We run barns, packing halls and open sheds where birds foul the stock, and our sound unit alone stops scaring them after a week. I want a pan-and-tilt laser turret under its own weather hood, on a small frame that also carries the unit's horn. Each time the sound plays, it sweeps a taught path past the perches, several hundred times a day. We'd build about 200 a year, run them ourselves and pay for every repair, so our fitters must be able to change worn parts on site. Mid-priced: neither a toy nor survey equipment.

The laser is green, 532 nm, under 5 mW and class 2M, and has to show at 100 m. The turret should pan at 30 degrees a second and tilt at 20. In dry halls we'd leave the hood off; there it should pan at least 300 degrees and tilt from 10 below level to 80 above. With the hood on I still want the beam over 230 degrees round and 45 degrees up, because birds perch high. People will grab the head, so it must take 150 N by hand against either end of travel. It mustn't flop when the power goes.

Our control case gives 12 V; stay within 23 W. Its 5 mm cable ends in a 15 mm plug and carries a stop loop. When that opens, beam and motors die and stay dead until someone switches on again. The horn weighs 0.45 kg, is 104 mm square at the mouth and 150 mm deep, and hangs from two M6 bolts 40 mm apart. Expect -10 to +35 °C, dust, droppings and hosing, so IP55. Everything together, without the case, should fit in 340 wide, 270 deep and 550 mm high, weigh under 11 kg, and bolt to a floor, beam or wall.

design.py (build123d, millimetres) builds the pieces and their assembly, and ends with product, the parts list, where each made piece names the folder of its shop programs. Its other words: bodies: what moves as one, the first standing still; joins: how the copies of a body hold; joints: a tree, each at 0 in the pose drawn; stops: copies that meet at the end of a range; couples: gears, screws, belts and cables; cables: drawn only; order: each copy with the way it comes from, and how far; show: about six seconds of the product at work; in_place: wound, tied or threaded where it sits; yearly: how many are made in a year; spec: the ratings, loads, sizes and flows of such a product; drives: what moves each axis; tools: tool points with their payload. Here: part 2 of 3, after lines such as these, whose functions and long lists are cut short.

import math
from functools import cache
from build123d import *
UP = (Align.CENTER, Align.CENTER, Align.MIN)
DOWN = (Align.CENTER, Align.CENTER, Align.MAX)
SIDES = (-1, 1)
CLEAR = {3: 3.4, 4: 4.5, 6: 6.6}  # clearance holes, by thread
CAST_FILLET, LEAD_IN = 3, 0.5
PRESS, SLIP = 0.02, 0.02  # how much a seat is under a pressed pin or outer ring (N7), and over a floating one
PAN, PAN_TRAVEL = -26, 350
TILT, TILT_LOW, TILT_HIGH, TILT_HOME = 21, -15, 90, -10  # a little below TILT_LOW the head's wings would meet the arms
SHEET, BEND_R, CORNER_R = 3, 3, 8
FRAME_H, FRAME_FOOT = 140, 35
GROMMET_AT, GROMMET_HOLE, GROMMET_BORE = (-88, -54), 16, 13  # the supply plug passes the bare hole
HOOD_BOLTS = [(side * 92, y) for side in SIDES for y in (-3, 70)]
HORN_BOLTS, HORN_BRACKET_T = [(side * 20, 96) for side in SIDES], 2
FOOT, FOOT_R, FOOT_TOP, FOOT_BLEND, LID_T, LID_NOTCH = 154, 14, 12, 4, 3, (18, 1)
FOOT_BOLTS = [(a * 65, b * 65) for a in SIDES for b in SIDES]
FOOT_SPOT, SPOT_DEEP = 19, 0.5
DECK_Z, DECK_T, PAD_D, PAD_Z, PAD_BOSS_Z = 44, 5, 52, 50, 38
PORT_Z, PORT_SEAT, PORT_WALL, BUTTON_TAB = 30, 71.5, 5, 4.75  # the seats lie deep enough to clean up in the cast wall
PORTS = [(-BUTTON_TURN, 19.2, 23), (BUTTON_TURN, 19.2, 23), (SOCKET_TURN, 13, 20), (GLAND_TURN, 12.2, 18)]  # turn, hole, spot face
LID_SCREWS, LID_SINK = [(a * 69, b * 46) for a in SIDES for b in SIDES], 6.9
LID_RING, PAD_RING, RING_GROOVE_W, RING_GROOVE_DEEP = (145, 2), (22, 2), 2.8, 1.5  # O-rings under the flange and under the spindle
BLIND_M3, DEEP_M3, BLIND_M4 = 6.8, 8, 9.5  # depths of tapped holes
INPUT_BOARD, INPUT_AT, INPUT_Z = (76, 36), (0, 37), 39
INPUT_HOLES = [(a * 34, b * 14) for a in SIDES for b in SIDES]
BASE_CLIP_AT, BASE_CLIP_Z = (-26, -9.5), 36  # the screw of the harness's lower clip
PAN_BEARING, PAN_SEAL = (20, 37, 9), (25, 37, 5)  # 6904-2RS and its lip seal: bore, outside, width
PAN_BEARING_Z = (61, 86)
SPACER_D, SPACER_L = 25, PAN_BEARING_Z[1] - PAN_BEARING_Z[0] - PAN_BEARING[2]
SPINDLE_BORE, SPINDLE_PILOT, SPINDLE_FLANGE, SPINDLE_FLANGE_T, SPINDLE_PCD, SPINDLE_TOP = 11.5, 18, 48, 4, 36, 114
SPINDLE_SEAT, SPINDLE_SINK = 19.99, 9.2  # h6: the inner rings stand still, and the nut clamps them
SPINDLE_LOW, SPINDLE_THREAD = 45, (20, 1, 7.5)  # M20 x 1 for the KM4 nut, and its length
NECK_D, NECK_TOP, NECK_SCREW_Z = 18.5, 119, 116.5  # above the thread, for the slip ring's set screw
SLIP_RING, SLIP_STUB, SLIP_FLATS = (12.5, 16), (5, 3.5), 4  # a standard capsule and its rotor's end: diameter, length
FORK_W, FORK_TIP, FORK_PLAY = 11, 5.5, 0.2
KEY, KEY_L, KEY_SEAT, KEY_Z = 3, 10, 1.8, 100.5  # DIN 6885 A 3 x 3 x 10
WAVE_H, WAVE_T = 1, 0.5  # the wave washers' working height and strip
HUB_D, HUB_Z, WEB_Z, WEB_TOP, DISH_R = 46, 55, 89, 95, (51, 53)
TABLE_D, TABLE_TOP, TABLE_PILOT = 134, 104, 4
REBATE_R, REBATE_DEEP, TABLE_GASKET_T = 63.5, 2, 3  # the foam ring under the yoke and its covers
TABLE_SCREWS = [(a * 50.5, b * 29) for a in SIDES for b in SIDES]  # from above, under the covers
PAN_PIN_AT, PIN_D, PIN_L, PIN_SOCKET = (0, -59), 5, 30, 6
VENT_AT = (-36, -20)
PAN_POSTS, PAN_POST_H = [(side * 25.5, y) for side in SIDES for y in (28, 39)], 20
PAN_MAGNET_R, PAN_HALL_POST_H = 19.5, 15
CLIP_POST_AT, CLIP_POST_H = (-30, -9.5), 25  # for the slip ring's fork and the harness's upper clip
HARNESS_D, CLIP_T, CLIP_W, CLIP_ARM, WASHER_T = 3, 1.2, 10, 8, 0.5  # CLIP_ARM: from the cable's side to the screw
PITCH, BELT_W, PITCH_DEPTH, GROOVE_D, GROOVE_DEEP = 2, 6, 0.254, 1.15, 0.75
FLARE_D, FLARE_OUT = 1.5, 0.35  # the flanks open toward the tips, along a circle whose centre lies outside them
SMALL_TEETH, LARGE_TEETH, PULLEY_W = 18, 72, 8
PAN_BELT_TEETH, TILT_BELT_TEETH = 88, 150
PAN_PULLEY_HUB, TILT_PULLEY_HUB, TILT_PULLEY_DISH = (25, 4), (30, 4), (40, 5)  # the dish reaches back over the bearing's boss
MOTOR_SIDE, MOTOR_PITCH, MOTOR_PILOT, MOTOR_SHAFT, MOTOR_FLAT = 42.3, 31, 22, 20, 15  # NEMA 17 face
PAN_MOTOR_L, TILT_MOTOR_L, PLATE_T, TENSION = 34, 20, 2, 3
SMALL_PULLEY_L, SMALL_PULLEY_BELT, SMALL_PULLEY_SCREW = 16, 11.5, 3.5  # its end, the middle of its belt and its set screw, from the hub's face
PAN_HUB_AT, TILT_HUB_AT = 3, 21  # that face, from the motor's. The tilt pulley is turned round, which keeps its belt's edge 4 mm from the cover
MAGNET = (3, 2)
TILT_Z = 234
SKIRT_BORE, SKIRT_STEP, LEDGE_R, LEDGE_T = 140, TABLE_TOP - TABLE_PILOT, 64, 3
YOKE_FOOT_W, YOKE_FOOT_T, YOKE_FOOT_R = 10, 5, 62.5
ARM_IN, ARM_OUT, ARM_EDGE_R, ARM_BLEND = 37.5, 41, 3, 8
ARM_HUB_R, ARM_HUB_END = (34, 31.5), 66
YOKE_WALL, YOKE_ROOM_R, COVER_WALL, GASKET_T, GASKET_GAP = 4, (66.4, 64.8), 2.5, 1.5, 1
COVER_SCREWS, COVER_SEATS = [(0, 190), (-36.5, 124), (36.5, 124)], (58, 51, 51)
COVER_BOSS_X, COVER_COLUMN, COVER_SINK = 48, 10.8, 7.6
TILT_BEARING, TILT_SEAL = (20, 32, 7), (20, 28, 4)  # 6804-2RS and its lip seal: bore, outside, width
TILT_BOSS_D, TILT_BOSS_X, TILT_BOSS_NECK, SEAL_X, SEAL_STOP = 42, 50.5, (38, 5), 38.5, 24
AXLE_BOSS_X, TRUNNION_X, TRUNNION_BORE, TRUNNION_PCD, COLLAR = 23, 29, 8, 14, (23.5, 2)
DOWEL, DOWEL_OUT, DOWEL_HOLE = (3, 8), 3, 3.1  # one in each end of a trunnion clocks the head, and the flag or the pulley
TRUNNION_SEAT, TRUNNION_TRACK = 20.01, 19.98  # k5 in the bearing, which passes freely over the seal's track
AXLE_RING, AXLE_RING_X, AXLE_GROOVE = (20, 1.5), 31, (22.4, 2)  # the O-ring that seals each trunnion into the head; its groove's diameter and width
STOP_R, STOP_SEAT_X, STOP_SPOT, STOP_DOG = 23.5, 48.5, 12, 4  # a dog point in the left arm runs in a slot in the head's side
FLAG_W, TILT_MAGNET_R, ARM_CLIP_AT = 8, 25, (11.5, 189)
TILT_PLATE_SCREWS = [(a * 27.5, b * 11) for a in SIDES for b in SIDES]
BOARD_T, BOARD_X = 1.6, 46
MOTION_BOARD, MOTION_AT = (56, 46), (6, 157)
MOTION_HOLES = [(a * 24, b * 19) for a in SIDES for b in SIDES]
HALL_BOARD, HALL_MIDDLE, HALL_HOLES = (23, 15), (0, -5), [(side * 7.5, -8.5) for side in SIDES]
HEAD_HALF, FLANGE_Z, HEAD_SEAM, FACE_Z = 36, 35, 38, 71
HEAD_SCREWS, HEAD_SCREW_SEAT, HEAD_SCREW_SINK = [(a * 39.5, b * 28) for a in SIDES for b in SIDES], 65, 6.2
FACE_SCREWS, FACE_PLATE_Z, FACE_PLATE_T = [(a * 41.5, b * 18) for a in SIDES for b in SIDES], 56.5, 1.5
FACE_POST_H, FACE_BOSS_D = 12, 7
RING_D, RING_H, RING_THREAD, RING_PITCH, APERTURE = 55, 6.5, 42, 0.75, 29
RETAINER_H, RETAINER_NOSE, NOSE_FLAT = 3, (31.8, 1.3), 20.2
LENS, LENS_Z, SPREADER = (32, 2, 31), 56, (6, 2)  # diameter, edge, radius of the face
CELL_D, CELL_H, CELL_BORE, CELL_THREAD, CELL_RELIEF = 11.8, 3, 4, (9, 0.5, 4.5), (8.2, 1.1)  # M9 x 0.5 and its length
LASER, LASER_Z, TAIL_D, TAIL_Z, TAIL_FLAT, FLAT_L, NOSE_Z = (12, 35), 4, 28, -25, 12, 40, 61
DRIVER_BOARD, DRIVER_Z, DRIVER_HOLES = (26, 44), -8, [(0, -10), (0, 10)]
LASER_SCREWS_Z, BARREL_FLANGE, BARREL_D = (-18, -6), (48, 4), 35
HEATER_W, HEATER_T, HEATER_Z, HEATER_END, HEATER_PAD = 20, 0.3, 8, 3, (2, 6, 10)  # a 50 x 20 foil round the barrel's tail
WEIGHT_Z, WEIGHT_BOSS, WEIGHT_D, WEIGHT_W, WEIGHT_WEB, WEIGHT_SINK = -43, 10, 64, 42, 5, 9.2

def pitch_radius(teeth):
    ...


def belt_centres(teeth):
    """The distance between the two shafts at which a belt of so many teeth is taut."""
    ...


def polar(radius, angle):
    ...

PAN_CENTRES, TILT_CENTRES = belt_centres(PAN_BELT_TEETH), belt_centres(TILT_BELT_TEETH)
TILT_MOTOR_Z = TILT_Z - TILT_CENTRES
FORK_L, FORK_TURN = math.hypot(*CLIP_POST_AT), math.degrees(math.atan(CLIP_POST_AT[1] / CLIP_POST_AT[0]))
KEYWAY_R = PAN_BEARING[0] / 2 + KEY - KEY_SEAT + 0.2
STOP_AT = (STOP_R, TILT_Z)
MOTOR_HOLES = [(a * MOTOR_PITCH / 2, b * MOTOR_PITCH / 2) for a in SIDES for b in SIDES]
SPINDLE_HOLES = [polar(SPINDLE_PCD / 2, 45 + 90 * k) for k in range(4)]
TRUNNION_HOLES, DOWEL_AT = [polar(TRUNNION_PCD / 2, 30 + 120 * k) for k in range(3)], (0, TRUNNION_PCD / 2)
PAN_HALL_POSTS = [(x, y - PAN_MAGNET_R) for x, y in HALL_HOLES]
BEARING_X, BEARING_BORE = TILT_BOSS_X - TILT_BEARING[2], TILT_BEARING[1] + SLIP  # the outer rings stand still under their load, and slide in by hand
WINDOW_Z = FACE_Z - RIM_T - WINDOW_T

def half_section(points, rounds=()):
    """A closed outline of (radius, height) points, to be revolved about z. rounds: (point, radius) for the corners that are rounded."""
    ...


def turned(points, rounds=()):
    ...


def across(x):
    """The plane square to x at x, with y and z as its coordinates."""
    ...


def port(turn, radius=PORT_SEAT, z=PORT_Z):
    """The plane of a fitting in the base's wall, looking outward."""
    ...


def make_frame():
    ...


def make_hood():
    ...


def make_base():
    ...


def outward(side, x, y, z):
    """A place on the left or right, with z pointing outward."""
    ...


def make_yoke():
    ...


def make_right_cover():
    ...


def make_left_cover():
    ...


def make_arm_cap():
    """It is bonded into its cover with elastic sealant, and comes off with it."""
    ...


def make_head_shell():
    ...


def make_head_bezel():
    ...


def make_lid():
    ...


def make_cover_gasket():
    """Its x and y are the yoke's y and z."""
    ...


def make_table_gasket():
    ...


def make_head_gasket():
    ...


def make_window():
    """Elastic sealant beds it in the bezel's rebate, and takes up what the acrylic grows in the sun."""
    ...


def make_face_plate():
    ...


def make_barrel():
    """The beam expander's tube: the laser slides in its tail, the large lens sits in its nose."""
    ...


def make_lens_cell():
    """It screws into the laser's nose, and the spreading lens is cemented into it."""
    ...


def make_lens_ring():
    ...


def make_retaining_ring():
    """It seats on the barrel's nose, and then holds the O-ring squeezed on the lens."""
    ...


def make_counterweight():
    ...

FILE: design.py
# ---------------------------------------------------------------- joints

def make_spindle():
    bore, pilot, flange, track, seat = SPINDLE_BORE / 2, SPINDLE_PILOT / 2 - 0.02, SPINDLE_FLANGE / 2, PAN_SEAL[0] / 2, SPINDLE_SEAT / 2
    low, top, neck, pocket, floor = SPINDLE_LOW, PAD_Z + SPINDLE_FLANGE_T, NECK_D / 2, SLIP_RING[0] / 2 + 0.05, NECK_TOP - SLIP_RING[1]
    with BuildPart() as spindle:
        revolve(half_section([
            (bore + 1, low), (pilot - LEAD_IN, low), (pilot, low + LEAD_IN), (pilot, PAD_Z), (flange, PAD_Z), (flange, top - LEAD_IN), (flange - LEAD_IN, top),
            (track, top), (track, PAN_BEARING_Z[0] - 1.2), (track - LEAD_IN, PAN_BEARING_Z[0]), (seat, PAN_BEARING_Z[0]),
            (seat, SPINDLE_TOP - 0.7), (neck, SPINDLE_TOP), (neck, NECK_TOP - LEAD_IN), (neck - LEAD_IN, NECK_TOP),
            (pocket + LEAD_IN, NECK_TOP), (pocket, NECK_TOP - LEAD_IN), (pocket, floor), (bore, floor), (bore, low + 1)]), Axis.Z)
        with Locations(outward(1, neck, 0, NECK_SCREW_Z)):  # M3
            Hole(1.5, neck / 2)
        with Locations(*[(x, y, top) for x, y in SPINDLE_HOLES]):
            CounterSinkHole(CLEAR[4] / 2, SPINDLE_SINK / 2, SPINDLE_FLANGE_T, 90)
        with BuildSketch(across(PAN_BEARING[0] / 2 - KEY_SEAT)):
            with Locations((0, KEY_Z)):
                SlotOverall(KEY_L, KEY, 90)
        extrude(amount=KEY, mode=Mode.SUBTRACT)
    return spindle.part


def make_slip_ring_fork():
    """It takes the slip ring's rotor round with the turntable, so that no wire pulls it."""
    with BuildPart() as fork:
        with BuildSketch():
            SlotCenterPoint((-FORK_L / 2, 0), (-FORK_L, 0), FORK_W)
            RectangleRounded(2 * FORK_TIP, FORK_W, 1)
            with Locations((FORK_TIP, 0)):
                Rectangle(2 * FORK_TIP + SLIP_STUB[0] + 1, SLIP_FLATS + FORK_PLAY, mode=Mode.SUBTRACT)
            with Locations((-FORK_L, 0)):
                Circle(CLEAR[3] / 2, mode=Mode.SUBTRACT)
        extrude(amount=PLATE_T)
    return fork.part


def make_bearing_spacer():
    inner, outer = PAN_BEARING[0] / 2 + 0.1, SPACER_D / 2
    return turned([(inner + 0.3, 0), (outer, 0), (outer, SPACER_L), (inner + 0.3, SPACER_L), (inner, SPACER_L - 0.3), (inner, 0.3)])


def turntable_outline():
    """(radius, z) from the hub's end along the underside to the rim, and back over the top and through the hub."""
    hub, seat, rim = HUB_D / 2, PAN_BEARING[1] / 2, TABLE_D / 2 - 0.03
    lower, upper, rebate = PAN_BEARING_Z[0] + PAN_BEARING[2], PAN_BEARING_Z[1] - WAVE_H, TABLE_TOP - REBATE_DEEP
    return {
        "underside": [(hub, HUB_Z), (hub, WEB_Z), (rim - 2, WEB_Z), (rim - 2, SKIRT_STEP)],
        "rim": [(rim, SKIRT_STEP), (rim, rebate - 0.3), (rim - 0.3, rebate), (REBATE_R, rebate), (REBATE_R, TABLE_TOP)],
        "dish": [(DISH_R[1], TABLE_TOP), (DISH_R[0], WEB_TOP), (seat + LEAD_IN, WEB_TOP)],
        "upper seat": [(seat + SLIP / 2, WEB_TOP - LEAD_IN), (seat + SLIP / 2, upper), (seat - 2, upper), (seat - 2, lower)],
        "lower seat": [(seat - PRESS / 2, lower), (seat - PRESS / 2, HUB_Z + LEAD_IN), (seat + LEAD_IN, HUB_Z)]}


def make_turntable():
    with BuildPart() as table:
        revolve(half_section([corner for run in turntable_outline().values() for corner in run], [((HUB_D / 2, WEB_Z), CAST_FILLET)]), Axis.Z)
        with Locations(*[(x, y, TABLE_TOP) for x, y in TABLE_SCREWS]):  # M4
            Hole(2, BLIND_M4)
        with Locations(PAN_PIN_AT):
            Hole((PIN_D - PRESS) / 2)
        with Locations(*PAN_POSTS, *PAN_HALL_POSTS, CLIP_POST_AT):  # M3
            Hole(1.5)
        with Locations(VENT_AT):  # M8
            Hole(4)
    return table.part


def toothed(teeth):
    """The outline of a GT2 pulley. Tumbling gives the tips their 0.15 radius"""
    tip = pitch_radius(teeth) - PITCH_DEPTH
    with BuildSketch() as wheel:
        Circle(tip)
        with PolarLocations(tip - GROOVE_DEEP + GROOVE_D / 2, teeth):
            Circle(GROOVE_D / 2, mode=Mode.SUBTRACT)
        with PolarLocations(tip + FLARE_OUT, teeth):
            Circle(FLARE_D / 2, mode=Mode.SUBTRACT)
    return wheel.sketch


def make_pan_pulley():
    (hub, hub_h), bore = PAN_PULLEY_HUB, PAN_BEARING[0] / 2 + 0.01
    with BuildPart() as pulley:
        extrude(toothed(LARGE_TEETH), PULLEY_W)
        Cylinder(hub / 2, hub_h, align=DOWN)
        with Locations(Location((0, 0, -hub_h), (180, 0, 0))):
            CounterSinkHole(bore, bore + 0.3, counter_sink_angle=90)
        with Locations((KEYWAY_R, 0)):
            Box(KEY, KEY, 4 * PULLEY_W, align=(Align.MAX, Align.CENTER, Align.CENTER), mode=Mode.SUBTRACT)
        with Locations((0, -PAN_MAGNET_R, PULLEY_W)):
            Hole(MAGNET[0] / 2 + 0.05, MAGNET[1])
    return pulley.part


def make_tilt_pulley():
    (hub, hub_h), (dish, deep) = TILT_PULLEY_HUB, TILT_PULLEY_DISH
    with BuildPart() as pulley:
        extrude(toothed(LARGE_TEETH), PULLEY_W)
        Cylinder(hub / 2, PULLEY_W + hub_h, align=UP)
        Cylinder(dish / 2, deep, align=UP, mode=Mode.SUBTRACT)
        Cylinder(COLLAR[0] / 2 + 0.02, deep + 1, align=UP, mode=Mode.SUBTRACT)  # it pilots on the trunnion's collar
        with Locations(*TRUNNION_HOLES):
            Hole(CLEAR[3] / 2)
        with Locations(DOWEL_AT):
            Hole(DOWEL_HOLE / 2)
    return pulley.part


def make_trunnion():
    bore, track, seat, collar, neck = TRUNNION_BORE / 2, TRUNNION_TRACK / 2, TRUNNION_SEAT / 2, COLLAR[0] / 2, TILT_BOSS_X - TRUNNION_X
    step, top = BEARING_X - TRUNNION_X, neck + COLLAR[1]
    with BuildPart() as trunnion:
        revolve(half_section([(bore + LEAD_IN, 0), (track - 0.4, 0), (track, 1), (track, step - LEAD_IN), (seat, step), (seat, neck), (collar, neck), (collar, top - 0.3),
                              (collar - 0.3, top), (bore + LEAD_IN, top), (bore, top - LEAD_IN), (bore, LEAD_IN)]), Axis.Z)
        with Locations(*TRUNNION_HOLES):
            Hole(CLEAR[3] / 2)
        with Locations(DOWEL_AT):
            Hole((DOWEL[0] - PRESS) / 2)
    return trunnion.part


def make_home_flag():
    """Its finger carries the magnet past the tilt axis's Hall board."""
    finger = -90 - TILT_HOME
    with BuildPart() as arm:
        with BuildSketch():
            Circle(COLLAR[0] / 2)
            SlotCenterPoint(polar(TILT_MAGNET_R / 2, finger), polar(TILT_MAGNET_R, finger), FLAG_W)
            Circle(TRUNNION_BORE / 2, mode=Mode.SUBTRACT)
            with Locations(*TRUNNION_HOLES):
                Circle(CLEAR[3] / 2, mode=Mode.SUBTRACT)
            with Locations(DOWEL_AT):
                Circle(DOWEL_HOLE / 2, mode=Mode.SUBTRACT)
            with Locations(polar(TILT_MAGNET_R, finger)):
                Circle(MAGNET[0] / 2 + 0.1, mode=Mode.SUBTRACT)
        extrude(amount=PLATE_T)
    return arm.part


def motor_plate(outline, slots):
    """A motor's plate, with slots that tension the belt along x."""
    with BuildPart() as plate:
        with BuildSketch():
            add(outline)
            Circle(MOTOR_PILOT / 2 + 0.1, mode=Mode.SUBTRACT)
            with Locations(*MOTOR_HOLES):
                Circle(CLEAR[3] / 2, mode=Mode.SUBTRACT)
            with Locations(*slots):
                SlotCenterToCenter(TENSION, CLEAR[3], mode=Mode.SUBTRACT)
        extrude(amount=PLATE_T)
    return plate.part


def make_pan_motor_plate():
    with BuildSketch() as outline:
        RectangleRounded(40, 39.5, 3)
        with Locations((PAN_CENTRES - (PAN_POSTS[0][1] + PAN_POSTS[1][1]) / 2, 0)):
            RectangleRounded(22, 60, 3)
    return motor_plate(outline.sketch, [(PAN_CENTRES - y, x) for x, y in PAN_POSTS])


def make_tilt_motor_plate():
    with BuildSketch() as outline:
        RectangleRounded(42, 42, 3)
        RectangleRounded(33, 63, 3)
    return motor_plate(outline.sketch, [(z, y) for y, z in TILT_PLATE_SCREWS])


def circuit_board(size, holes, middle=(0, 0)):
    with BuildPart() as board:
        with BuildSketch():
            with Locations(middle):
                RectangleRounded(*size, 2)
            with Locations(*holes):
                Circle(1.6, mode=Mode.SUBTRACT)
        extrude(amount=BOARD_T)
    return board.part


def make_input_board():
    return circuit_board(INPUT_BOARD, INPUT_HOLES)


def make_motion_board():
    return circuit_board(MOTION_BOARD, MOTION_HOLES)


def make_driver_board():
    return circuit_board(DRIVER_BOARD, DRIVER_HOLES)


def make_hall_board():
    return circuit_board(HALL_BOARD, HALL_HOLES, HALL_MIDDLE)


# ---------------------------------------------------------------- bought parts

def ring(bore, outside, height):
    return turned([(bore / 2, 0), (outside / 2, 0), (outside / 2, height), (bore / 2, height)])


def rod(diameter, length, edge=0.2):
    return turned([(0, 0), (diameter / 2 - edge, 0), (diameter / 2, edge), (diameter / 2, length - edge), (diameter / 2 - edge, length), (0, length)])


def hexagon(flats, low, high, bore=0):
    with BuildPart() as nut:
        with BuildSketch(Plane.XY.offset(low)):
            RegularPolygon(flats / 2, 6, major_radius=False)
            if bore:
                Circle(bore / 2, mode=Mode.SUBTRACT)
        extrude(amount=high - low)
    return nut.part


def socket_screw(d, length, head, key, top, neck=0):
    """head: the outline of the head from its rim to its top; key: the hexagon socket across flats."""
    with BuildPart() as screw:
        revolve(half_section([(0, -length), (0.38 * d, -length), (d / 2, 0.12 * d - length), (d / 2, -neck), *head, (0, top)]), Axis.Z)
        add(hexagon(key, top - 0.42 * d, top), mode=Mode.SUBTRACT)
    return screw.part


def make_cap_screw(d, length):
    r, key = {3: (2.75, 2.5), 4: (3.5, 3)}[d]
    return socket_screw(d, length, [(r, 0), (r, 0.9 * d), (r - 0.1 * d, d)], key, d)


def make_button_screw(d, length):
    r, top, key = {3: (2.85, 1.65, 2), 6: (5.25, 3.3, 4)}[d]
    return socket_screw(d, length, [(r, 0), (r, 0.15 * top), (0.88 * r, 0.45 * top), (0.7 * r, 0.75 * top), (0.46 * r, top)], key, top)


def make_countersunk_screw(d, length):
    return socket_screw(d, length, [(1.12 * d, 0)], {3: 2, 4: 2.5}[d], 0, 0.62 * d)


def make_stop_screw():
    with BuildPart() as screw:
        revolve(half_section([(0, -16), (STOP_DOG / 2, -16), (STOP_DOG / 2, -13), (2.4, -13), (3, -12.4), (3, 0), (0, 0)]), Axis.Z)
        add(hexagon(8, 0, 5))
    return screw.part


def make_p_clip(d):
    """Closed, with its screw at the origin and the cable along y on the -x side."""
    outer, arm = d / 2 + CLIP_T, d / 2 + CLIP_ARM
    with BuildPart() as clip:
        with BuildSketch(Plane.XZ):
            with Locations((-arm, 0)):
                Rectangle(arm + 5, 2 * CLIP_T, align=(Align.MIN, Align.MIN))
            with Locations((-arm, outer)):
                Circle(outer)
                Circle(d / 2, mode=Mode.SUBTRACT)
        extrude(amount=CLIP_W / 2, both=True)
        fillet(clip.edges().filter_by(Axis.Z).group_by(Axis.X)[-1], 4)
        Hole(2.2)
    return clip.part


def make_set_screw(length):
    return socket_screw(3, length, [], 1.5, 0)


def make_flange_nut():
    with BuildPart() as nut:
        add(hexagon(10, 0, 6, 6))
        revolve(half_section([(3, 0), (7.1, 0), (7.1, 1.1), (5, 2), (3, 2)]), Axis.Z)
    return nut.part


def make_standoff(height):
    with BuildPart() as post:
        add(hexagon(5.5, 0, height))
        Cylinder(1.5, 6, align=DOWN)
        with Locations((0, 0, height)):
            Hole(1.5, 6)
    return post.part


def make_inner_ring(size, race=0):
    bore, outside, width = size
    land = bore / 2 + 0.16 * (outside - bore)
    groove = [(land, width / 2 - race), (land - race, width / 2), (land, width / 2 + race)] if race else []
    return turned([(bore / 2, 0), (land, 0), *groove, (land, width), (bore / 2, width)])


def make_outer_ring(size, race=0):
    """With its balls and seals."""
    bore, outside, width = size
    inner, lip = bore / 2 + 0.16 * (outside - bore) + 0.05, outside / 2 - 0.16 * (outside - bore)
    balls = [(inner, width / 2 + race), (inner - race, width / 2), (inner, width / 2 - race)] if race else []
    return turned([(inner, 0.3), (lip, 0.3), (lip, 0), (outside / 2, 0), (outside / 2, width), (lip, width), (lip, width - 0.3), (inner, width - 0.3), *balls])


def make_lip_seal(size):
    """The air side lies on z = 0."""
    bore, outside, width = size
    room = (outside - bore) / 2
    shape = [(0.93, 0), (1, 0.1), (1, 0.9), (0.93, 1), (0.74, 1), (0.74, 0.28), (0.38, 0.28), (0.42, 0.9), (0.25, 0.95), (0, 0.72), (0.2, 0.28), (0.22, 0)]
    return turned([(bore / 2 + a * room, b * width) for a, b in shape])


def make_wave_washer(size):
    """At its working height, for the outer ring of a bearing."""
    wave = (WAVE_H - WAVE_T) / 2
    rims = [Edge.make_spline([(*polar(radius, a), wave + wave * math.cos(math.radians(3 * a))) for a in range(0, 360, 10)], periodic=True) for radius in (size[1] / 2 - 1.9, size[1] / 2 - 0.2)]
    with BuildPart() as washer:
        extrude(Face.make_surface_from_curves(*rims), amount=WAVE_T, dir=(0, 0, 1))
    return washer.part


def make_o_ring(bore, cord):
    with BuildPart() as seal:
        Torus((bore + cord) / 2, cord / 2)
    return seal.part


def make_spindle_nut():
    with BuildPart() as nut:
        revolve(half_section([(10, 0), (13, 0), (16, 1.7), (16, 6), (10, 6)]), Axis.Z)
        with PolarLocations(16, 4, 45):
            Box(4, 4, 20, mode=Mode.SUBTRACT)
    return nut.part


def make_key():
    with BuildPart() as key:
        with BuildSketch():
            SlotOverall(KEY_L, KEY, 90)
        extrude(amount=KEY)
    return key.part


def make_motor(length, lead):
    with BuildPart() as motor:
        Box(MOTOR_SIDE, MOTOR_SIDE, length, align=DOWN)
        chamfer(motor.edges().filter_by(Axis.Z), 4.5)
        Cylinder(MOTOR_PILOT / 2, 2, align=UP)
        Cylinder(2.6, 14, mode=Mode.SUBTRACT)
        with Locations(*MOTOR_HOLES):  # M3
            Hole(1.5, 4.5)
        with Locations((0, MOTOR_SIDE / 2, 4.5 - length)):  # the bush of its own lead, or the socket for one
            if lead:
                Box(6, 3, 4.5)
            else:
                Box(12, 6, 4.5, mode=Mode.SUBTRACT)
    return motor.part


def make_motor_shaft():
    with BuildPart() as shaft:
        revolve(half_section([(0, -6.8), (2.5, -6.8), (2.5, MOTOR_SHAFT - 0.3), (2.2, MOTOR_SHAFT), (0, MOTOR_SHAFT)]), Axis.Z)
        with Locations((2, 0, MOTOR_SHAFT - MOTOR_FLAT)):
            Box(2, 5, MOTOR_SHAFT, align=(Align.MIN, Align.CENTER, Align.MIN), mode=Mode.SUBTRACT)
    return shaft.part


def make_small_pulley():
    with BuildPart() as pulley:
        Cylinder(7.5, 8, align=UP)
        with BuildSketch(Plane.XY.offset(8)):
            add(toothed(SMALL_TEETH))
        extrude(amount=BELT_W + 1)
        with Locations((0, 0, SMALL_PULLEY_L)):
            Cylinder(7.5, 1, align=DOWN)
        Hole(2.5)
        with Locations(Location((7.5, 0, SMALL_PULLEY_SCREW), (0, 90, 0))):  # M3, over the shaft's flat
            Hole(1.5, 6)
    return pulley.part


def make_belt(teeth, lag):
    """Round the small pulley at the origin and the large one along x, whose grooves are turned by lag."""
    centres, small, large = belt_centres(teeth), pitch_radius(SMALL_TEETH), pitch_radius(LARGE_TEETH)
    wrap = 90 + math.degrees(math.asin((large - small) / centres))

    def loop(out):
        far, near = [(centres + x, y) for x, y in (polar(large + out, a) for a in (-wrap, 0, wrap))], [polar(small + out, a) for a in (wrap, 180, -wrap)]
        return Wire([Edge.make_three_point_arc(*far), Edge.make_line(far[2], near[0]), Edge.make_three_point_arc(*near), Edge.make_line(near[2], far[0])])

    line, first = loop(0), math.radians(wrap + lag) * large
    tooth = [(-0.58, 0), (-0.44, 0.52), (0, 0.73), (0.44, 0.52), (0.58, 0)]
    places = [(((first + k * line.length / teeth + along) / line.length) % 1, PITCH_DEPTH + deep) for k in range(teeth) for along, deep in tooth]
    inside = [line @ u + (line % u).rotate(Axis.Z, 90) * deep for u, deep in places]
    with BuildPart() as belt:
        extrude(Face(loop(0.38), [Wire.make_polygon(inside)]), amount=BELT_W / 2, dir=(0, 0, 1), both=True)
    return belt.part


def small_pulley_turn(teeth, lag):
    """How far the small pulley is turned when its grooves take the belt's teeth."""
    return 180 + lag * LARGE_TEETH / SMALL_TEETH + 180 / SMALL_TEETH * (teeth % 2)


def make_slip_ring_stator():
    (diameter, length), stub = SLIP_RING, SLIP_STUB[0] / 2 + 0.05
    return turned([(0, -length), (diameter / 2, -length), (diameter / 2, 0), (stub, 0), (stub, -6), (stub + 1, -6), (stub + 1, 3 - length), (0, 3 - length)])


def make_slip_ring_rotor():
    stub, top, end = SLIP_STUB[0] / 2, SLIP_STUB[1], 3.05 - SLIP_RING[1]
    with BuildPart() as rotor:
        revolve(half_section([(0, end), (stub + 1, end), (stub + 1, -6.05), (stub, -6.05), (stub, top), (0, top)]), Axis.Z)
        with Locations(*[(0, side * (SLIP_FLATS / 2 + 1), 0.5) for side in SIDES]):
            Box(2 * stub, 2, top, align=UP, mode=Mode.SUBTRACT)
    return rotor.part


def make_heater():
    """As it lies on the barrel; thermistor, thermal fuse and the leads' ends lie under the pad."""
    with BuildPart() as foil:
        Cylinder(TAIL_D / 2 + HEATER_T, HEATER_W)
        with Locations((TAIL_D / 2 + HEATER_T, 0)):
            Box(2 * HEATER_PAD[0], *HEATER_PAD[1:])
        Cylinder(TAIL_D / 2, HEATER_W, mode=Mode.SUBTRACT)
        split(bisect_by=Plane.XZ.offset(-HEATER_END))
    return foil.part


def make_lens():
    diameter, edge, radius = LENS
    with BuildPart() as lens:
        with Locations((0, 0, edge - math.sqrt(radius**2 - diameter**2 / 4))):
            Sphere(radius)
        Cylinder(diameter / 2, radius, align=UP, mode=Mode.INTERSECT)
    return lens.part


def make_spreader():
    with BuildPart() as lens:
        Cylinder(SPREADER[0] / 2, SPREADER[1], align=UP)
        with Locations((0, 0, -2.1)):
            Sphere(3.1, mode=Mode.SUBTRACT)
    return lens.part


def make_laser():
    mouth, deep = CELL_THREAD[0] / 2, CELL_THREAD[2] + 1
    return turned([(mouth, 0), (LASER[0] / 2 - 0.4, 0), (LASER[0] / 2 - 0.02, -0.4), (LASER[0] / 2 - 0.02, -LASER[1]), (0, -LASER[1]), (0, -deep), (mouth, -deep)])


def make_desiccant():
    with BuildPart() as bag:
        Box(20, 26, 6, align=DOWN)
        fillet(bag.edges().filter_by(Axis.Z) + bag.edges().group_by(Axis.Z)[0], 2.5)
    return bag.part


def make_vent():
    with BuildPart() as vent:
        add(hexagon(12, 0, 5))
        Cylinder(4, 6, align=DOWN)
        with Locations((0, 0, 4)):
            Cylinder(2, 12, align=DOWN, mode=Mode.SUBTRACT)
    return vent.part


def make_button_body():
    with BuildPart() as body:
        revolve(half_section([(0, -30), (8.5, -30), (8.5, -16), (9.5, -16), (9.5, 0), (11, 0), (11, 1.2), (10.2, 2), (7.35, 2), (7.35, -3), (0, -3)]), Axis.Z)
        with Locations(*[(side * BUTTON_TAB, 0, -30) for side in SIDES]):
            Box(0.5, 2.8, 7, align=DOWN)
    return body.part


def make_gland():
    with BuildPart() as gland:
        revolve(half_section([(2.5, -11), (6, -11), (6, 0), (7.5, 0), (7.5, 1), (6.2, 1), (6.2, 7), (7.2, 7), (7.2, 21), (2.5, 21)], [((7.2, 21), 4)]), Axis.Z)
        add(hexagon(15, 1, 5, 6))
        add(hexagon(15, 6, 13.5, 6))
    return gland.part


def make_socket():
    with BuildPart() as socket:
        revolve(half_section([(0, -12), (6.45, -12), (6.45, 0), (9.75, 0), (9.75, 6), (7.5, 7), (7.5, 14), (4.5, 14), (4.5, 6), (0, 6)]), Axis.Z)
        with PolarLocations(2.5, 4):
            Cylinder(0.6, 15, align=DOWN)
    return socket.part


def make_socket_cap():
    with BuildPart() as cap:
        revolve(half_section([(7.5, 7), (9.5, 7), (9.5, 16), (8, 17.5), (3, 17.5), (3, 20), (0, 20), (0, 14), (7.5, 14)]), Axis.Z)
        with Locations((0, 0, 10)):
            with PolarLocations(10.6, 8):
                Cylinder(2, 10, align=UP, mode=Mode.SUBTRACT)
    return cap.part


def make_grommet():
    groove, bore = GROMMET_HOLE / 2, GROMMET_BORE / 2
    return turned([(bore + 1, 1.5), (groove + 1, 1.5), (groove + 1.8, 0), (groove, 0), (groove, -SHEET), (groove + 1.8, -SHEET), (groove + 1, -SHEET - 1.5),
                   (bore + 1, -SHEET - 1.5), (bore, -SHEET), (bore, 0)])


def make_plug():
    return turned([(0, 0), (3.5, 0), (5, 12), (7, 14), (7, 30), (7.5, 30), (7.5, 40), (6, 40), (6, 47), (4.5, 47), (4.5, 38), (0, 38)])


def horn_mouth(half):
    with BuildSketch() as mouth:
        with BuildLine():
            for k in range(4):
                ThreePointArc(polar(1.17 * half, 90 * k - 45), polar(half, 90 * k), polar(1.17 * half, 90 * k + 45))
        make_face()
        fillet(mouth.vertices(), half / 8)
    return mouth.sketch


def make_loudspeaker():
    """It hangs under the shelf, in the shelf's coordinates."""
    half, front, middle, back = 52, -40, -66, HORN_BOLTS[0][1]

    def at(y):
        return Plane((0, y, middle), (1, 0, 0), (0, -1, 0))

    with BuildPart() as horn:
        for y, size in ((front, half), (front + 25, 38), (front + 70, 24)):
            with BuildSketch(at(y)):
                add(horn_mouth(size))
        loft()
        with BuildSketch(at(front)):
            add(horn_mouth(half))
            with PolarLocations(1.15 * half, 4, 45):
                Circle(4)
        extrude(amount=5)
        with BuildSketch(at(front - 5)):  # the seam between rim and flare, and the rim's screws
            add(horn_mouth(half - 6))
            with PolarLocations(1.15 * half, 4, 45):
                Circle(2)
        extrude(amount=-2, mode=Mode.SUBTRACT)
        for y, size in ((front - 3, half - 9), (front + 24, 33), (front + 65, 20)):
            with BuildSketch(at(y)):
                add(horn_mouth(size))
        loft(mode=Mode.SUBTRACT)
        with Locations(at(front + 66)):
            Cone(15, 9, 58, align=UP)
            Cylinder(30, back + 9 - front - 66, align=DOWN)
        with Locations((0, back, -SHEET)):  # its bracket
            Box(60, 18, HORN_BRACKET_T, align=DOWN)
            Box(16, 6, -middle - 25, align=DOWN)
        with Locations(*HORN_BOLTS):
            Hole(CLEAR[6] / 2, SHEET + HORN_BRACKET_T)
    return horn.part


# ---------------------------------------------------------------- where things stand

SHELF = Pos(0, 0, FRAME_H)
YOKE = SHELF * Rot(0, 0, PAN)
HEAD = YOKE * Pos(0, 0, TILT_Z) * Rot(90 - TILT, 0, 0)
FLIP = Rot(0, 180, 0)
POST_TOP = WEB_TOP + PAN_POST_H
PAN_DRIVE = YOKE * Plane((0, PAN_CENTRES, POST_TOP + PLATE_T), (0, -1, 0), (0, 0, -1)).location
TILT_DRIVE = YOKE * Plane((ARM_OUT, 0, TILT_MOTOR_Z), (0, 0, 1), (1, 0, 0)).location
PAN_LAG, TILT_LAG = PAN % 5, -TILT % 5
ROTORS = [PAN_DRIVE * Rot(0, 0, small_pulley_turn(PAN_BELT_TEETH, PAN_LAG)), TILT_DRIVE * Rot(0, 0, small_pulley_turn(TILT_BELT_TEETH, TILT_LAG))]
SMALL_PULLEYS = [ROTORS[0] * Pos(0, 0, PAN_HUB_AT), ROTORS[1] * Pos(0, 0, TILT_HUB_AT) * Rot(180, 0, 0)]
FORK = YOKE * Rot(0, 0, FORK_TURN)
PAN_PULLEY_Z = PAN_BEARING_Z[1] + PAN_BEARING[2] + PAN_PULLEY_HUB[1]
INPUT = SHELF * Pos(*INPUT_AT, INPUT_Z) * FLIP
MOTION = YOKE * Plane((-BOARD_X, *MOTION_AT), (0, -1, 0), (-1, 0, 0)).location
PAN_HALL = YOKE * Pos(0, -PAN_MAGNET_R, WEB_TOP + PAN_HALL_POST_H + BOARD_T) * FLIP
TILT_HALL = YOKE * Plane((-COVER_BOSS_X, 0, TILT_Z - TILT_MAGNET_R), (0, -1, 0), (-1, 0, 0)).location
DRIVER = HEAD * Pos(0, TAIL_FLAT + WASHER_T, DRIVER_Z) * Rot(-90, 0, 0)
POWER_PORT, LASER_PORT, SOCKET_PORT, GLAND_PORT = (SHELF * port(turn).location for turn, _, _ in PORTS)
SUPPLY_PLUG, SPEAKER_PLUG = Pos(-58, 60, 7.5) * Rot(-90, 0, 0), Pos(40, 85, 7.5) * Rot(0, 90, 0)
CLIPS = [SHELF * Plane((*BASE_CLIP_AT, BASE_CLIP_Z), (0, -1, 0), (0, 0, -1)).location, YOKE * Plane((*CLIP_POST_AT, WEB_TOP + CLIP_POST_H + PLATE_T), (0, -1, 0), (0, 0, 1)).location,
         YOKE * Plane((-COVER_BOSS_X, *ARM_CLIP_AT), (0, -1, 0), (-1, 0, 0)).location]
COLLAR_X = TILT_BOSS_X + COLLAR[1]
TILT_PULLEY_X = COLLAR_X - 1 - TILT_PULLEY_DISH[1]


def in_arm(side, x, y=0, z=TILT_Z):
    """A place in the left or right arm, with z pointing outward."""
    return YOKE * outward(side, x, y, z)


def on_axle(side, x):
    """A place on the tilt axis that turns with the head, with z pointing outward."""
    return HEAD * outward(side, x, 0, 0)


if __name__ == "__main__":
    m3x6, m3x8, m3x35, small_screw = make_cap_screw(3, 6), make_cap_screw(3, 8), make_cap_screw(3, 35), make_button_screw(3, 6)
    nut, washer, small_washer = make_flange_nut(), ring(6.4, 12, 1.6), ring(3.2, 7, WASHER_T)
    trunnion, arm_cap, gasket, hall_board, magnet = make_trunnion(), make_arm_cap(), make_cover_gasket(), make_hall_board(), rod(*MAGNET)
    shaft, small_pulley = make_motor_shaft(), make_small_pulley()
    assembly = Compound(children=[
        SHELF * make_frame(),  # Frame-1
        SHELF * make_hood(),  # Hood-1
        *[SHELF * Pos(x, y, SHEET) * washer for x, y in HOOD_BOLTS + HORN_BOLTS],  # Hood washer
        *[SHELF * Pos(x, y, SHEET + 1.6) * make_button_screw(6, 16) for x, y in HOOD_BOLTS + HORN_BOLTS],  # Hood bolt
        *[SHELF * Pos(x, y, -SHEET) * FLIP * nut for x, y in HOOD_BOLTS + FOOT_BOLTS],  # Flange nut
        *[SHELF * Pos(x, y, -SHEET - HORN_BRACKET_T) * FLIP * nut for x, y in HORN_BOLTS],  # Flange nut
        SHELF * make_loudspeaker(),  # Loudspeaker-1
        SHELF * Pos(*GROMMET_AT) * make_grommet(),  # Grommet-1
        SUPPLY_PLUG * make_plug(),  # Supply plug-1
        SPEAKER_PLUG * make_plug(),  # Speaker plug-1
        SHELF * make_base(),  # Base-1
        SHELF * make_lid(),  # Lid-1
        SHELF * Pos(0, 0, LID_T + RING_GROOVE_DEEP / 2) * make_o_ring(*LID_RING),  # Lid O-ring-1

        *[SHELF * Pos(x, y, 0) * FLIP * make_countersunk_screw(3, 8) for x, y in LID_SCREWS],  # Lid screw
        *[SHELF * Pos(x, y, FOOT_TOP - SPOT_DEEP) * ring(6.4, 18, 1.6) for x, y in FOOT_BOLTS],  # Foot washer
        *[SHELF * Pos(x, y, FOOT_TOP - SPOT_DEEP + 1.6) * make_button_screw(6, 25) for x, y in FOOT_BOLTS],  # Foot bolt
        *[place * make_button_body() for place in (POWER_PORT, LASER_PORT)],  # Button body
        *[place * Pos(0, 0, -0.5) * rod(14.5, 2.8) for place in (POWER_PORT, LASER_PORT)],  # Button
        *[place * hexagon(22, -PORT_WALL - 3, -PORT_WALL, 19) for place in (POWER_PORT, LASER_PORT)],  # Button nut
        GLAND_PORT * make_gland(),  # Gland-1
        GLAND_PORT * hexagon(18, -PORT_WALL - 5, -PORT_WALL, 12),  # Gland nut-1
        SOCKET_PORT * make_socket(),  # Socket-1
        SOCKET_PORT * hexagon(17, -PORT_WALL - 3, -PORT_WALL, 12.9),  # Socket nut-1
        SOCKET_PORT * make_socket_cap(),  # Socket cap-1
        INPUT * make_input_board(),  # Input board-1
        *[INPUT * Pos(x, y, BOARD_T) * m3x6 for x, y in INPUT_HOLES],  # Input board screw
        SHELF * make_spindle(),  # Spindle-1
        SHELF * Pos(0, 0, PAD_Z - RING_GROOVE_DEEP / 2) * make_o_ring(*PAD_RING),  # Spindle O-ring-1
        *[SHELF * Pos(x, y, PAD_Z + SPINDLE_FLANGE_T - 0.12) * make_countersunk_screw(4, 10) for x, y in SPINDLE_HOLES],  # Spindle screw
        *[SHELF * Pos(0, 0, z) * make_inner_ring(PAN_BEARING, 1) for z in PAN_BEARING_Z],  # Pan bearing inner
        SHELF * Pos(0, 0, PAN_BEARING_Z[0] + PAN_BEARING[2]) * make_bearing_spacer(),  # Bearing spacer-1
        SHELF * across(PAN_BEARING[0] / 2 - KEY_SEAT).location * Pos(0, KEY_Z) * make_key(),  # Key-1
        SHELF * Pos(0, 0, PAN_PULLEY_Z) * make_pan_pulley(),  # Pan pulley-1
        SHELF * Pos(0, -PAN_MAGNET_R, PAN_PULLEY_Z + PULLEY_W - MAGNET[1]) * magnet,  # Magnet-1
        SHELF * Pos(0, 0, PAN_PULLEY_Z + PULLEY_W) * make_spindle_nut(),  # Spindle nut-1
        SHELF * Pos(0, 0, NECK_TOP) * make_slip_ring_stator(),  # Slip ring stator-1
        SHELF * outward(1, SLIP_RING[0] / 2 + 3, 0, NECK_SCREW_Z) * make_set_screw(3),  # Slip ring screw-1
        FORK * Pos(0, 0, NECK_TOP) * make_slip_ring_rotor(),  # Slip ring rotor-1
        FORK * Pos(0, 0, WEB_TOP + CLIP_POST_H) * make_slip_ring_fork(),  # Slip ring fork-1
        YOKE * make_turntable(),  # Turntable-1
        *[YOKE * Pos(0, 0, z) * make_outer_ring(PAN_BEARING, 1) for z in PAN_BEARING_Z],  # Pan bearing outer
        YOKE * Pos(0, 0, HUB_Z + LEAD_IN) * make_lip_seal(PAN_SEAL),  # Pan seal-1
        YOKE * Pos(0, 0, PAN_BEARING_Z[1] - WAVE_H) * make_wave_washer(PAN_BEARING),  # Pan wave washer-1
        YOKE * Pos(*PAN_PIN_AT, TABLE_TOP + PIN_SOCKET - 1 - PIN_L) * rod(PIN_D, PIN_L, 0.4),  # Pan pin-1
        YOKE * Pos(0, 0, TABLE_TOP - REBATE_DEEP) * make_table_gasket(),  # Table gasket-1
        YOKE * Pos(*VENT_AT, WEB_Z) * FLIP * make_vent(),  # Vent-1
        *[YOKE * Pos(x, y, WEB_TOP) * make_standoff(PAN_POST_H) for x, y in PAN_POSTS],  # Motor post
        *[YOKE * Pos(x, y, POST_TOP + PLATE_T) * small_washer for x, y in PAN_POSTS],  # Plate washer
        *[YOKE * Pos(x, y, POST_TOP + PLATE_T + WASHER_T) * m3x8 for x, y in PAN_POSTS],  # Pan plate screw
        PAN_DRIVE * make_pan_motor_plate(),  # Pan motor plate-1
        PAN_DRIVE * make_motor(PAN_MOTOR_L, lead=False),  # Pan motor-1
        ROTORS[0] * shaft,  # Pan motor shaft-1
        PAN_DRIVE * Pos(0, 0, PAN_HUB_AT + SMALL_PULLEY_BELT) * make_belt(PAN_BELT_TEETH, PAN_LAG),  # Pan belt-1
        TILT_DRIVE * make_tilt_motor_plate(),  # Tilt motor plate-1
        *[TILT_DRIVE * Pos(z, y, PLATE_T) * small_washer for y, z in TILT_PLATE_SCREWS],  # Plate washer
        *[TILT_DRIVE * Pos(z, y, PLATE_T + WASHER_T) * m3x8 for y, z in TILT_PLATE_SCREWS],  # Tilt plate screw
        TILT_DRIVE * make_motor(TILT_MOTOR_L, lead=True),  # Tilt motor-1
        ROTORS[1] * shaft,  # Tilt motor shaft-1
        TILT_DRIVE * Pos(0, 0, TILT_HUB_AT - SMALL_PULLEY_BELT) * make_belt(TILT_BELT_TEETH, TILT_LAG),  # Tilt belt-1
        *[drive * Pos(x, y, PLATE_T) * m3x6 for drive in (PAN_DRIVE, TILT_DRIVE) for x, y in MOTOR_HOLES],  # Motor screw
        *[place * small_pulley for place in SMALL_PULLEYS],  # Small pulley
        *[place * outward(1, 7, 0, SMALL_PULLEY_SCREW) * make_set_screw(5) for place in SMALL_PULLEYS],  # Pulley set screw
        *[YOKE * Pos(x, y, WEB_TOP) * make_standoff(PAN_HALL_POST_H) for x, y in PAN_HALL_POSTS],  # Hall post
        *[place * hall_board for place in (PAN_HALL, TILT_HALL)],  # Hall board
        *[PAN_HALL * Pos(x, y) * FLIP * m3x6 for x, y in HALL_HOLES],  # Hall screw
        *[TILT_HALL * Pos(x, y, BOARD_T) * m3x6 for x, y in HALL_HOLES],  # Hall screw
        YOKE * Pos(*CLIP_POST_AT, WEB_TOP) * make_standoff(CLIP_POST_H),  # Clip post-1
        *[place * make_p_clip(HARNESS_D) for place in CLIPS[:2]],  # Harness clip
        CLIPS[2] * make_p_clip(HARNESS_D),  # Feed clip-1
        *[place * Pos(0, 0, 2 * CLIP_T) * small_washer for place in CLIPS],  # Clip washer
        *[place * Pos(0, 0, 2 * CLIP_T + WASHER_T) * m3x8 for place in CLIPS[::2]],  # Clip screw
        CLIPS[1] * Pos(0, 0, 2 * CLIP_T + WASHER_T) * make_cap_screw(3, 10),  # Fork screw-1
        YOKE * make_yoke(),  # Yoke-1
        *[YOKE * Pos(x, y, TABLE_TOP + YOKE_FOOT_T) * make_cap_screw(4, 12) for x, y in TABLE_SCREWS],  # Yoke screw
        MOTION * make_motion_board(),  # Motion board-1
        *[MOTION * Pos(x, y, BOARD_T) * m3x6 for x, y in MOTION_HOLES],  # Motion board screw
        *[in_arm(side, SEAL_X) * make_lip_seal(TILT_SEAL) for side in SIDES],  # Tilt seal
        in_arm(-1, BEARING_X - WAVE_H) * make_wave_washer(TILT_BEARING),  # Tilt wave washer-1
        *[in_arm(side, BEARING_X) * make_outer_ring(TILT_BEARING) for side in SIDES],  # Tilt bearing outer
        in_arm(-1, STOP_SEAT_X, *STOP_AT) * ring(6.2, 10, 1),  # Stop seal-1
        in_arm(-1, STOP_SEAT_X + 1, *STOP_AT) * make_stop_screw(),  # Stop screw-1
        *[YOKE * across(x).location * gasket for x in (-ARM_OUT - GASKET_T, ARM_OUT)],  # Cover gasket
        YOKE * make_left_cover(),  # Left cover-1
        YOKE * make_right_cover(),  # Right cover-1
        *[in_arm(side, seat, y, z) * small_washer for side in SIDES for (y, z), seat in zip(COVER_SCREWS, COVER_SEATS)],  # Cover washer
        *[in_arm(side, COVER_SEATS[0] + WASHER_T, *COVER_SCREWS[0]) * make_cap_screw(3, 16) for side in SIDES],  # Upper cover screw
        *[in_arm(side, COVER_SEATS[1] + WASHER_T, y, z) * m3x8 for side in SIDES for y, z in COVER_SCREWS[1:]],  # Lower cover screw
        *[in_arm(side, ARM_HUB_END) * arm_cap for side in SIDES],  # Arm cap
        HEAD * make_head_shell(),  # Head shell-1
        HEAD * Pos(0, 0, WEIGHT_Z) * make_counterweight(),  # Counterweight-1
        HEAD * Pos(0, 0, WEIGHT_Z + WEIGHT_WEB - 0.12) * make_countersunk_screw(4, 12),  # Weight screw-1
        *[on_axle(side, AXLE_RING_X) * make_o_ring(*AXLE_RING) for side in SIDES],  # Trunnion O-ring
        *[on_axle(side, TRUNNION_X) * trunnion for side in SIDES],  # Trunnion
        *[on_axle(side, x) * Pos(*DOWEL_AT) * rod(*DOWEL, 0.3) for side in SIDES for x in (TRUNNION_X - DOWEL_OUT, COLLAR_X + DOWEL_OUT - DOWEL[1])],  # Trunnion dowel
        *[on_axle(side, BEARING_X) * make_inner_ring(TILT_BEARING) for side in SIDES],  # Tilt bearing inner
        on_axle(-1, COLLAR_X) * make_home_flag(),  # Home flag-1
        on_axle(-1, TRUNNION_X) * ring(TRUNNION_BORE - 1.5, TRUNNION_BORE + 0.5, COLLAR_X + PLATE_T - TRUNNION_X),  # Cable sleeve-1
        on_axle(-1, AXLE_BOSS_X) * ring(HARNESS_D, TRUNNION_BORE + 0.5, TRUNNION_X - AXLE_BOSS_X),  # Cable bush-1
        on_axle(-1, COLLAR_X) * Pos(*polar(TILT_MAGNET_R, -90 - TILT_HOME)) * magnet,  # Magnet-2
        *[on_axle(-1, COLLAR_X + PLATE_T) * Pos(x, y) * m3x35 for x, y in TRUNNION_HOLES],  # Trunnion screw
        on_axle(1, TILT_PULLEY_X) * make_tilt_pulley(),  # Tilt pulley-1
        *[on_axle(1, TILT_PULLEY_X + PULLEY_W + TILT_PULLEY_HUB[1]) * Pos(x, y) * m3x35 for x, y in TRUNNION_HOLES],  # Pulley screw
        *[HEAD * Pos(x, y, FACE_PLATE_Z - FACE_POST_H) * make_standoff(FACE_POST_H) for x, y in FACE_SCREWS],  # Face post
        HEAD * Pos(0, 0, FACE_PLATE_Z) * make_face_plate(),  # Face plate-1
        *[HEAD * Pos(x, y, FACE_PLATE_Z + FACE_PLATE_T) * small_screw for x, y in FACE_SCREWS],  # Face screw
        HEAD * make_barrel(),  # Barrel-1
        HEAD * Pos(0, 0, HEATER_Z) * make_heater(),  # Heater-1
        HEAD * Pos(0, 0, LASER_Z) * make_laser(),  # Laser-1
        HEAD * Pos(0, 0, LASER_Z) * make_lens_cell(),  # Lens cell-1
        *[HEAD * Location((0, -TAIL_D / 2, z), (90, 0, 0)) * make_set_screw(8) for z in LASER_SCREWS_Z],  # Laser set screw
        HEAD * Pos(0, 0, LASER_Z + CELL_H - SPREADER[1]) * make_spreader(),  # Spreading lens-1
        HEAD * Pos(0, 0, LENS_Z) * make_lens(),  # Lens-1
        HEAD * Pos(0, 0, LENS_Z + 3.1) * make_o_ring(APERTURE, 1.5),  # Lens O-ring-1
        HEAD * Pos(0, 0, FACE_PLATE_Z + FACE_PLATE_T) * make_lens_ring(),  # Lens ring-1
        HEAD * Pos(0, 0, NOSE_Z) * make_retaining_ring(),  # Retaining ring-1
        DRIVER * make_driver_board(),  # Driver board-1
        *[DRIVER * Pos(x, y, -WASHER_T) * small_washer for x, y in DRIVER_HOLES],  # Driver washer
        *[DRIVER * Pos(x, y, BOARD_T) * m3x6 for x, y in DRIVER_HOLES],  # Driver screw
        HEAD * Pos(40, 0, FACE_PLATE_Z) * make_desiccant(),  # Desiccant-1
        HEAD * Pos(0, 0, HEAD_SEAM) * make_head_gasket(),  # Head gasket-1
        HEAD * make_head_bezel(),  # Head bezel-1
        HEAD * Pos(0, 0, WINDOW_Z) * make_window(),  # Window-1
        *[HEAD * Pos(x, y, HEAD_SCREW_SEAT) * ring(3, 6, WASHER_T) for x, y in HEAD_SCREWS],  # Bezel seal
        *[HEAD * Pos(x, y, HEAD_SCREW_SEAT + WASHER_T) * make_cap_screw(3, 30) for x, y in HEAD_SCREWS],  # Bezel screw
    ])


def point(place, x=0, y=0, z=0):
    return [round(v, 2) for v in (place * Pos(x, y, z)).position]


def way(place, x=0, y=0, z=1):
    return [round(v, 5) for v in ((place * Pos(x, y, z)).position - place.position).normalized()]


def copies(name, *numbers):
    """copies("Pin", 4) is Pin-1 to Pin-4; copies("Pin", 3, 4) is Pin-3 to Pin-4."""
    return [f"{name}-{k}" for k in range(numbers[0] if len(numbers) > 1 else 1, numbers[-1] + 1)]


def put(names, place, direction=(0, 0, 1), travel=40):
    return {"put": [names] if isinstance(names, str) else names, "from": way(place, *direction), "travel": travel}


def group(name, first, *steps):
    return {"group": name, "steps": [{"put": first}, *steps]}


def made(folder, material, finish, **more):
    return {"folder": folder, "material": material, "finish": finish, **more}


def bought(name, material, finish, grams, *threads, **more):
    return {"bought": name, "material": material, "finish": finish, "grams": grams, **({"threads": list(threads)} if threads else {}), **more}


def screw(name, finish="stainless steel"):
    return {"bought": name, "finish": finish}


def thread(male, d, pitch, z0, z1, x=0, y=0):
    return {"male": male, "d": d, "pitch": pitch, "from": [x, y, z0], "to": [x, y, z1]}


def standoff(height, material="brass", finish="nickel"):
    return bought(f"{material} standoff M3, male-female, {height} long", material, finish, round(0.2 * height, 1), thread(True, 3, 0.5, 0, -6), thread(False, 3, 0.5, height, height - 6))


def via(body, place, *stops):
    """Points of a cable on one body: (point, direction) in the coordinates of place."""
    return [[body, point(place, *at), way(place, *toward)] for at, toward in stops]


def through_clip(toward):
    """Both mouths of a P-clip, in its own coordinates, for a cable that runs toward its +y or -y."""
    return [((-HARNESS_D / 2 - CLIP_ARM, end * toward * CLIP_W / 2, HARNESS_D / 2 + CLIP_T), (0, toward, 0)) for end in SIDES]


def clipped(k, clip, fixing):
    return [put(name, CLIPS[k - 1], Z, 45) for name in (clip, f"Clip washer-{k}", fixing)]


def cable(d, finish, *parts):
    return {"d": d, "finish": finish, "through": [stop for part in parts for stop in part]}


X, Y, Z, BACK_X, BACK_Y, BACK_Z = (1, 0, 0), (0, 1, 0), (0, 0, 1), (-1, 0, 0), (0, -1, 0), (0, 0, -1)
WHITE, CAST, BAR, STAINLESS = "#e9eaec paint", "aluminium A356", "aluminium 6061-T6", "stainless steel 304"
PAN_MOTOR = "stepper motor NEMA 17, 34 long, D shaft 5 x 20, 0.26 N m, 1.3 A"
TILT_MOTOR = "stepper motor NEMA 17, 20 long, D shaft 5 x 20, 0.14 N m, 1 A, with 300 mm lead and plug"
CAPSULE = "capsule slip ring 12.5 x 19.5, 6 ways, 2 A, gold contacts, with leads"
PUSH_BUTTON = "stainless latching push button switch for a 19 mm hole, 2 tabs, 5 A, IP65, with its rubber ring"
GLAND = "cable gland M12 x 1.5, long thread, cable 3.5 to 7 mm, nylon, IP68, with its sealing ring"
SOCKET = "circular panel socket for a 13 mm hole, 4 pins, 5 A, IP68, with its gasket, nut and cap"
BALL_BEARING = "ball bearing 6904-2RS, 20 x 37 x 9"
MOTOR_THREADS = [thread(False, 3, 0.5, 0, -4.5, x, y) for x, y in MOTOR_HOLES]
LEFT, RIGHT = in_arm(-1, 0), in_arm(1, 0)

product = {
    "name": "Automatic laser bird deterrent turret",
    "yearly": 200,
    "pieces": {
        "Frame": made("frame", "aluminium 5052-H32", "aluminium"),
        "Hood": made("hood", STAINLESS, "stainless steel"),
        "Base": made("base", CAST, WHITE),
        "Lid": made("lid", "aluminium 5052-H32", WHITE),
        "Spindle": made("spindle", "stainless steel 303", "stainless steel", threads=[thread(True, *SPINDLE_THREAD[:2], SPINDLE_TOP - SPINDLE_THREAD[2], SPINDLE_TOP)]),
        "Bearing spacer": made("bearing_spacer", BAR, "aluminium"),
        "Slip ring fork": made("slip_ring_fork", STAINLESS, "stainless steel"),
        "Pan pulley": made("pan_pulley", BAR, "aluminium"),
        "Turntable": made("turntable", CAST, "aluminium"),
        "Pan motor plate": made("pan_motor_plate", "galvanised steel DX51D", "zinc steel"),
        "Tilt motor plate": made("tilt_motor_plate", "galvanised steel DX51D", "zinc steel"),
        "Yoke": made("yoke", CAST, WHITE),
        "Table gasket": made("table_gasket", "foam", "grey rubber"),  # all three gaskets are closed-cell EPDM
        "Cover gasket": made("cover_gasket", "foam", "grey rubber"),
        "Left cover": made("left_cover", CAST, WHITE),
        "Right cover": made("right_cover", CAST, WHITE),
        "Arm cap": made("arm_cap", "ASA", "#e9eaec plastic"),
        "Trunnion": made("trunnion", "stainless steel 303", "stainless steel"),
        "Home flag": made("home_flag", STAINLESS, "stainless steel"),
        "Tilt pulley": made("tilt_pulley", BAR, "aluminium"),
        "Head shell": made("head_shell", CAST, WHITE),
        "Counterweight": made("counterweight", "free-cutting steel 11SMnPb30", "zinc steel"),
        "Head gasket": made("head_gasket", "foam", "grey rubber"),
        "Head bezel": made("head_bezel", CAST, WHITE),
        "Window": made("window", "acrylic", "clear"),
        "Face plate": made("face_plate", "aluminium 5052-H32", "#7d8280 paint"),
        "Barrel": made("barrel", BAR, "black anodised aluminium", threads=[thread(True, RING_THREAD, RING_PITCH, FACE_PLATE_Z + 1.2, NOSE_Z)]),
        "Lens cell": made("lens_cell", BAR, "black anodised aluminium", threads=[thread(True, *CELL_THREAD[:2], -CELL_THREAD[2], -CELL_RELIEF[1])]),
        "Lens ring": made("lens_ring", BAR, "black anodised aluminium", threads=[thread(False, RING_THREAD, RING_PITCH, 0, RING_H)]),
        "Retaining ring": made("retaining_ring", BAR, "aluminium", threads=[thread(True, RING_THREAD, RING_PITCH, 0, RETAINER_H)]),
        "Input board": made("input_board", "FR4", "green"),
        "Motion board": made("motion_board", "FR4", "green"),
        "Driver board": made("driver_board", "FR4", "green"),
        "Hall board": made("hall_board", "FR4", "green"),
        "Pan motor": bought(PAN_MOTOR, "laminated steel", "black paint", 216, *MOTOR_THREADS),
        "Pan motor shaft": bought(PAN_MOTOR, "stainless steel 303", "ground steel", 4),
        "Tilt motor": bought(TILT_MOTOR, "laminated steel", "black paint", 136, *MOTOR_THREADS),
        "Tilt motor shaft": bought(TILT_MOTOR, "stainless steel 303", "ground steel", 4),
        "Small pulley": bought("timing pulley GT2, 18 teeth, 6 mm belt, bore 5", "aluminium 6061", "aluminium", 5, {"male": False, "d": 3, "pitch": 0.5, "from": [2.5, 0, SMALL_PULLEY_SCREW], "to": [7.5, 0, SMALL_PULLEY_SCREW]}),
        "Pan belt": bought(f"timing belt GT2, 6 wide, endless, {PAN_BELT_TEETH * PITCH} long", "rubber", "black rubber", 1.4, flexible=True),
        "Tilt belt": bought(f"timing belt GT2, 6 wide, endless, {TILT_BELT_TEETH * PITCH} long", "rubber", "black rubber", 2.3, flexible=True),
        "Pan bearing inner": bought(BALL_BEARING, "bearing steel", "ground steel", 13),
        "Pan bearing outer": bought(BALL_BEARING, "bearing steel", "ground steel", 23),
        "Tilt bearing inner": {"bought": "BEARING 6804"},
        "Tilt bearing outer": {"bought": "BEARING 6804"},
        "Pan seal": bought("rotary shaft seal 25 x 37 x 5, type A, nbr", "rubber", "black rubber", 5),
        "Tilt seal": bought("rotary shaft seal 20 x 28 x 4, type G, springless, nbr", "rubber", "black rubber", 2),
        "Pan wave washer": bought("wave spring washer for bearing 6904, 36.6 x 33.2 x 0.5, three waves, free height 2, 40 N", "spring steel", "bright steel", 0.7, flexible=True),
        "Tilt wave washer": bought("wave spring washer for bearing 6804, 31.6 x 28.2 x 0.5, three waves, free height 1.65, 40 N", "spring steel", "bright steel", 0.6, flexible=True),
        "Spindle nut": bought("bearing nut KM4, M20 x 1", "steel", "zinc steel", 19, thread(False, 20, 1, 0, 6)),
        "Key": bought("round-ended key 3 x 3 x 10, DIN 6885", "steel C45", "bright steel", 0.7),
        "Slip ring stator": bought(CAPSULE, "pa66", "black plastic", 5),
        "Slip ring rotor": bought(CAPSULE, "pa66", "black plastic", 1),
        "Trunnion dowel": screw("ISO2338 3x8"),
        "Magnet": {"bought": "MAGNET 3x2"},
        "Pan pin": bought("hardened dowel pin 5 m6 x 30, martensitic stainless, ISO 8734", "stainless steel 420, hardened", "ground steel", 4.6),
        "Stop screw": bought("hexagon set screw with dog point M6 x 16, stainless A2-70, DIN 561", STAINLESS, "stainless steel", 5.4, thread(True, 6, 1, 0, -12.4)),
        "Stop seal": bought("flat sealing ring DIN 7603 6 x 10 x 1, aluminium, for M6", "aluminium", "aluminium", 0.1),
        "Vent": bought("membrane vent plug M8, IP67", "pa6", "black plastic", 1, thread(True, 8, 1.25, 0, -6)),
        "Laser": bought("laser module 532 nm, 4 mW, 2.5 mm beam, 12 x 35, M9 x 0.5 nose, 3 V 0.3 A, with monitor diode, for a case at 15 to 50 C", "brass", "brass", 20, thread(False, *CELL_THREAD[:2], 0, -CELL_THREAD[2] - 1)),
        "Heater": bought("polyimide heater foil 50 x 20, 12 V 5 W, self-adhesive, with 10k thermistor and 72 C thermal fuse", "polyimide", "#b8741a plastic", 0.8, flexible=True),
        "Spreading lens": bought("singlet lens 6 mm, plano-concave, f -6 mm, coated for 532 nm", "glass", "clear glass", 0.1),
        "Lens": bought("aspheric lens 32 mm, plano-convex, f 60 mm, coated for 532 nm", "glass", "green glass", 9),
        "Desiccant": bought("silica gel bag 2 g, self-adhesive", "paper", "white", 2),
        "Button body": bought(PUSH_BUTTON, STAINLESS, "stainless steel", 21.6, thread(True, 19, 1, 0, -16)),
        "Button": bought(PUSH_BUTTON, STAINLESS, "stainless steel", 3.6),
        "Button nut": bought(PUSH_BUTTON, "nickel brass", "nickel", 4.2, thread(False, 19, 1, -PORT_WALL, -PORT_WALL - 3)),
        "Gland": bought(GLAND, "pa6", "white plastic", 4, thread(True, 12, 1.5, 0, -11)),
        "Gland nut": bought(GLAND, "pa6", "white plastic", 1, thread(False, 12, 1.5, -PORT_WALL, -PORT_WALL - 5)),
        "Socket": bought(SOCKET, "pa66", "black plastic", 6, thread(True, 12.9, 1, 0, -12), thread(True, 15, 1, 7, 14)),
        "Socket nut": bought(SOCKET, "pa66", "black plastic", 1, thread(False, 12.9, 1, -PORT_WALL, -PORT_WALL - 3)),
        "Socket cap": bought(SOCKET, "pa66", "#3550b4 plastic", 2, thread(False, 15, 1, 7, 14)),
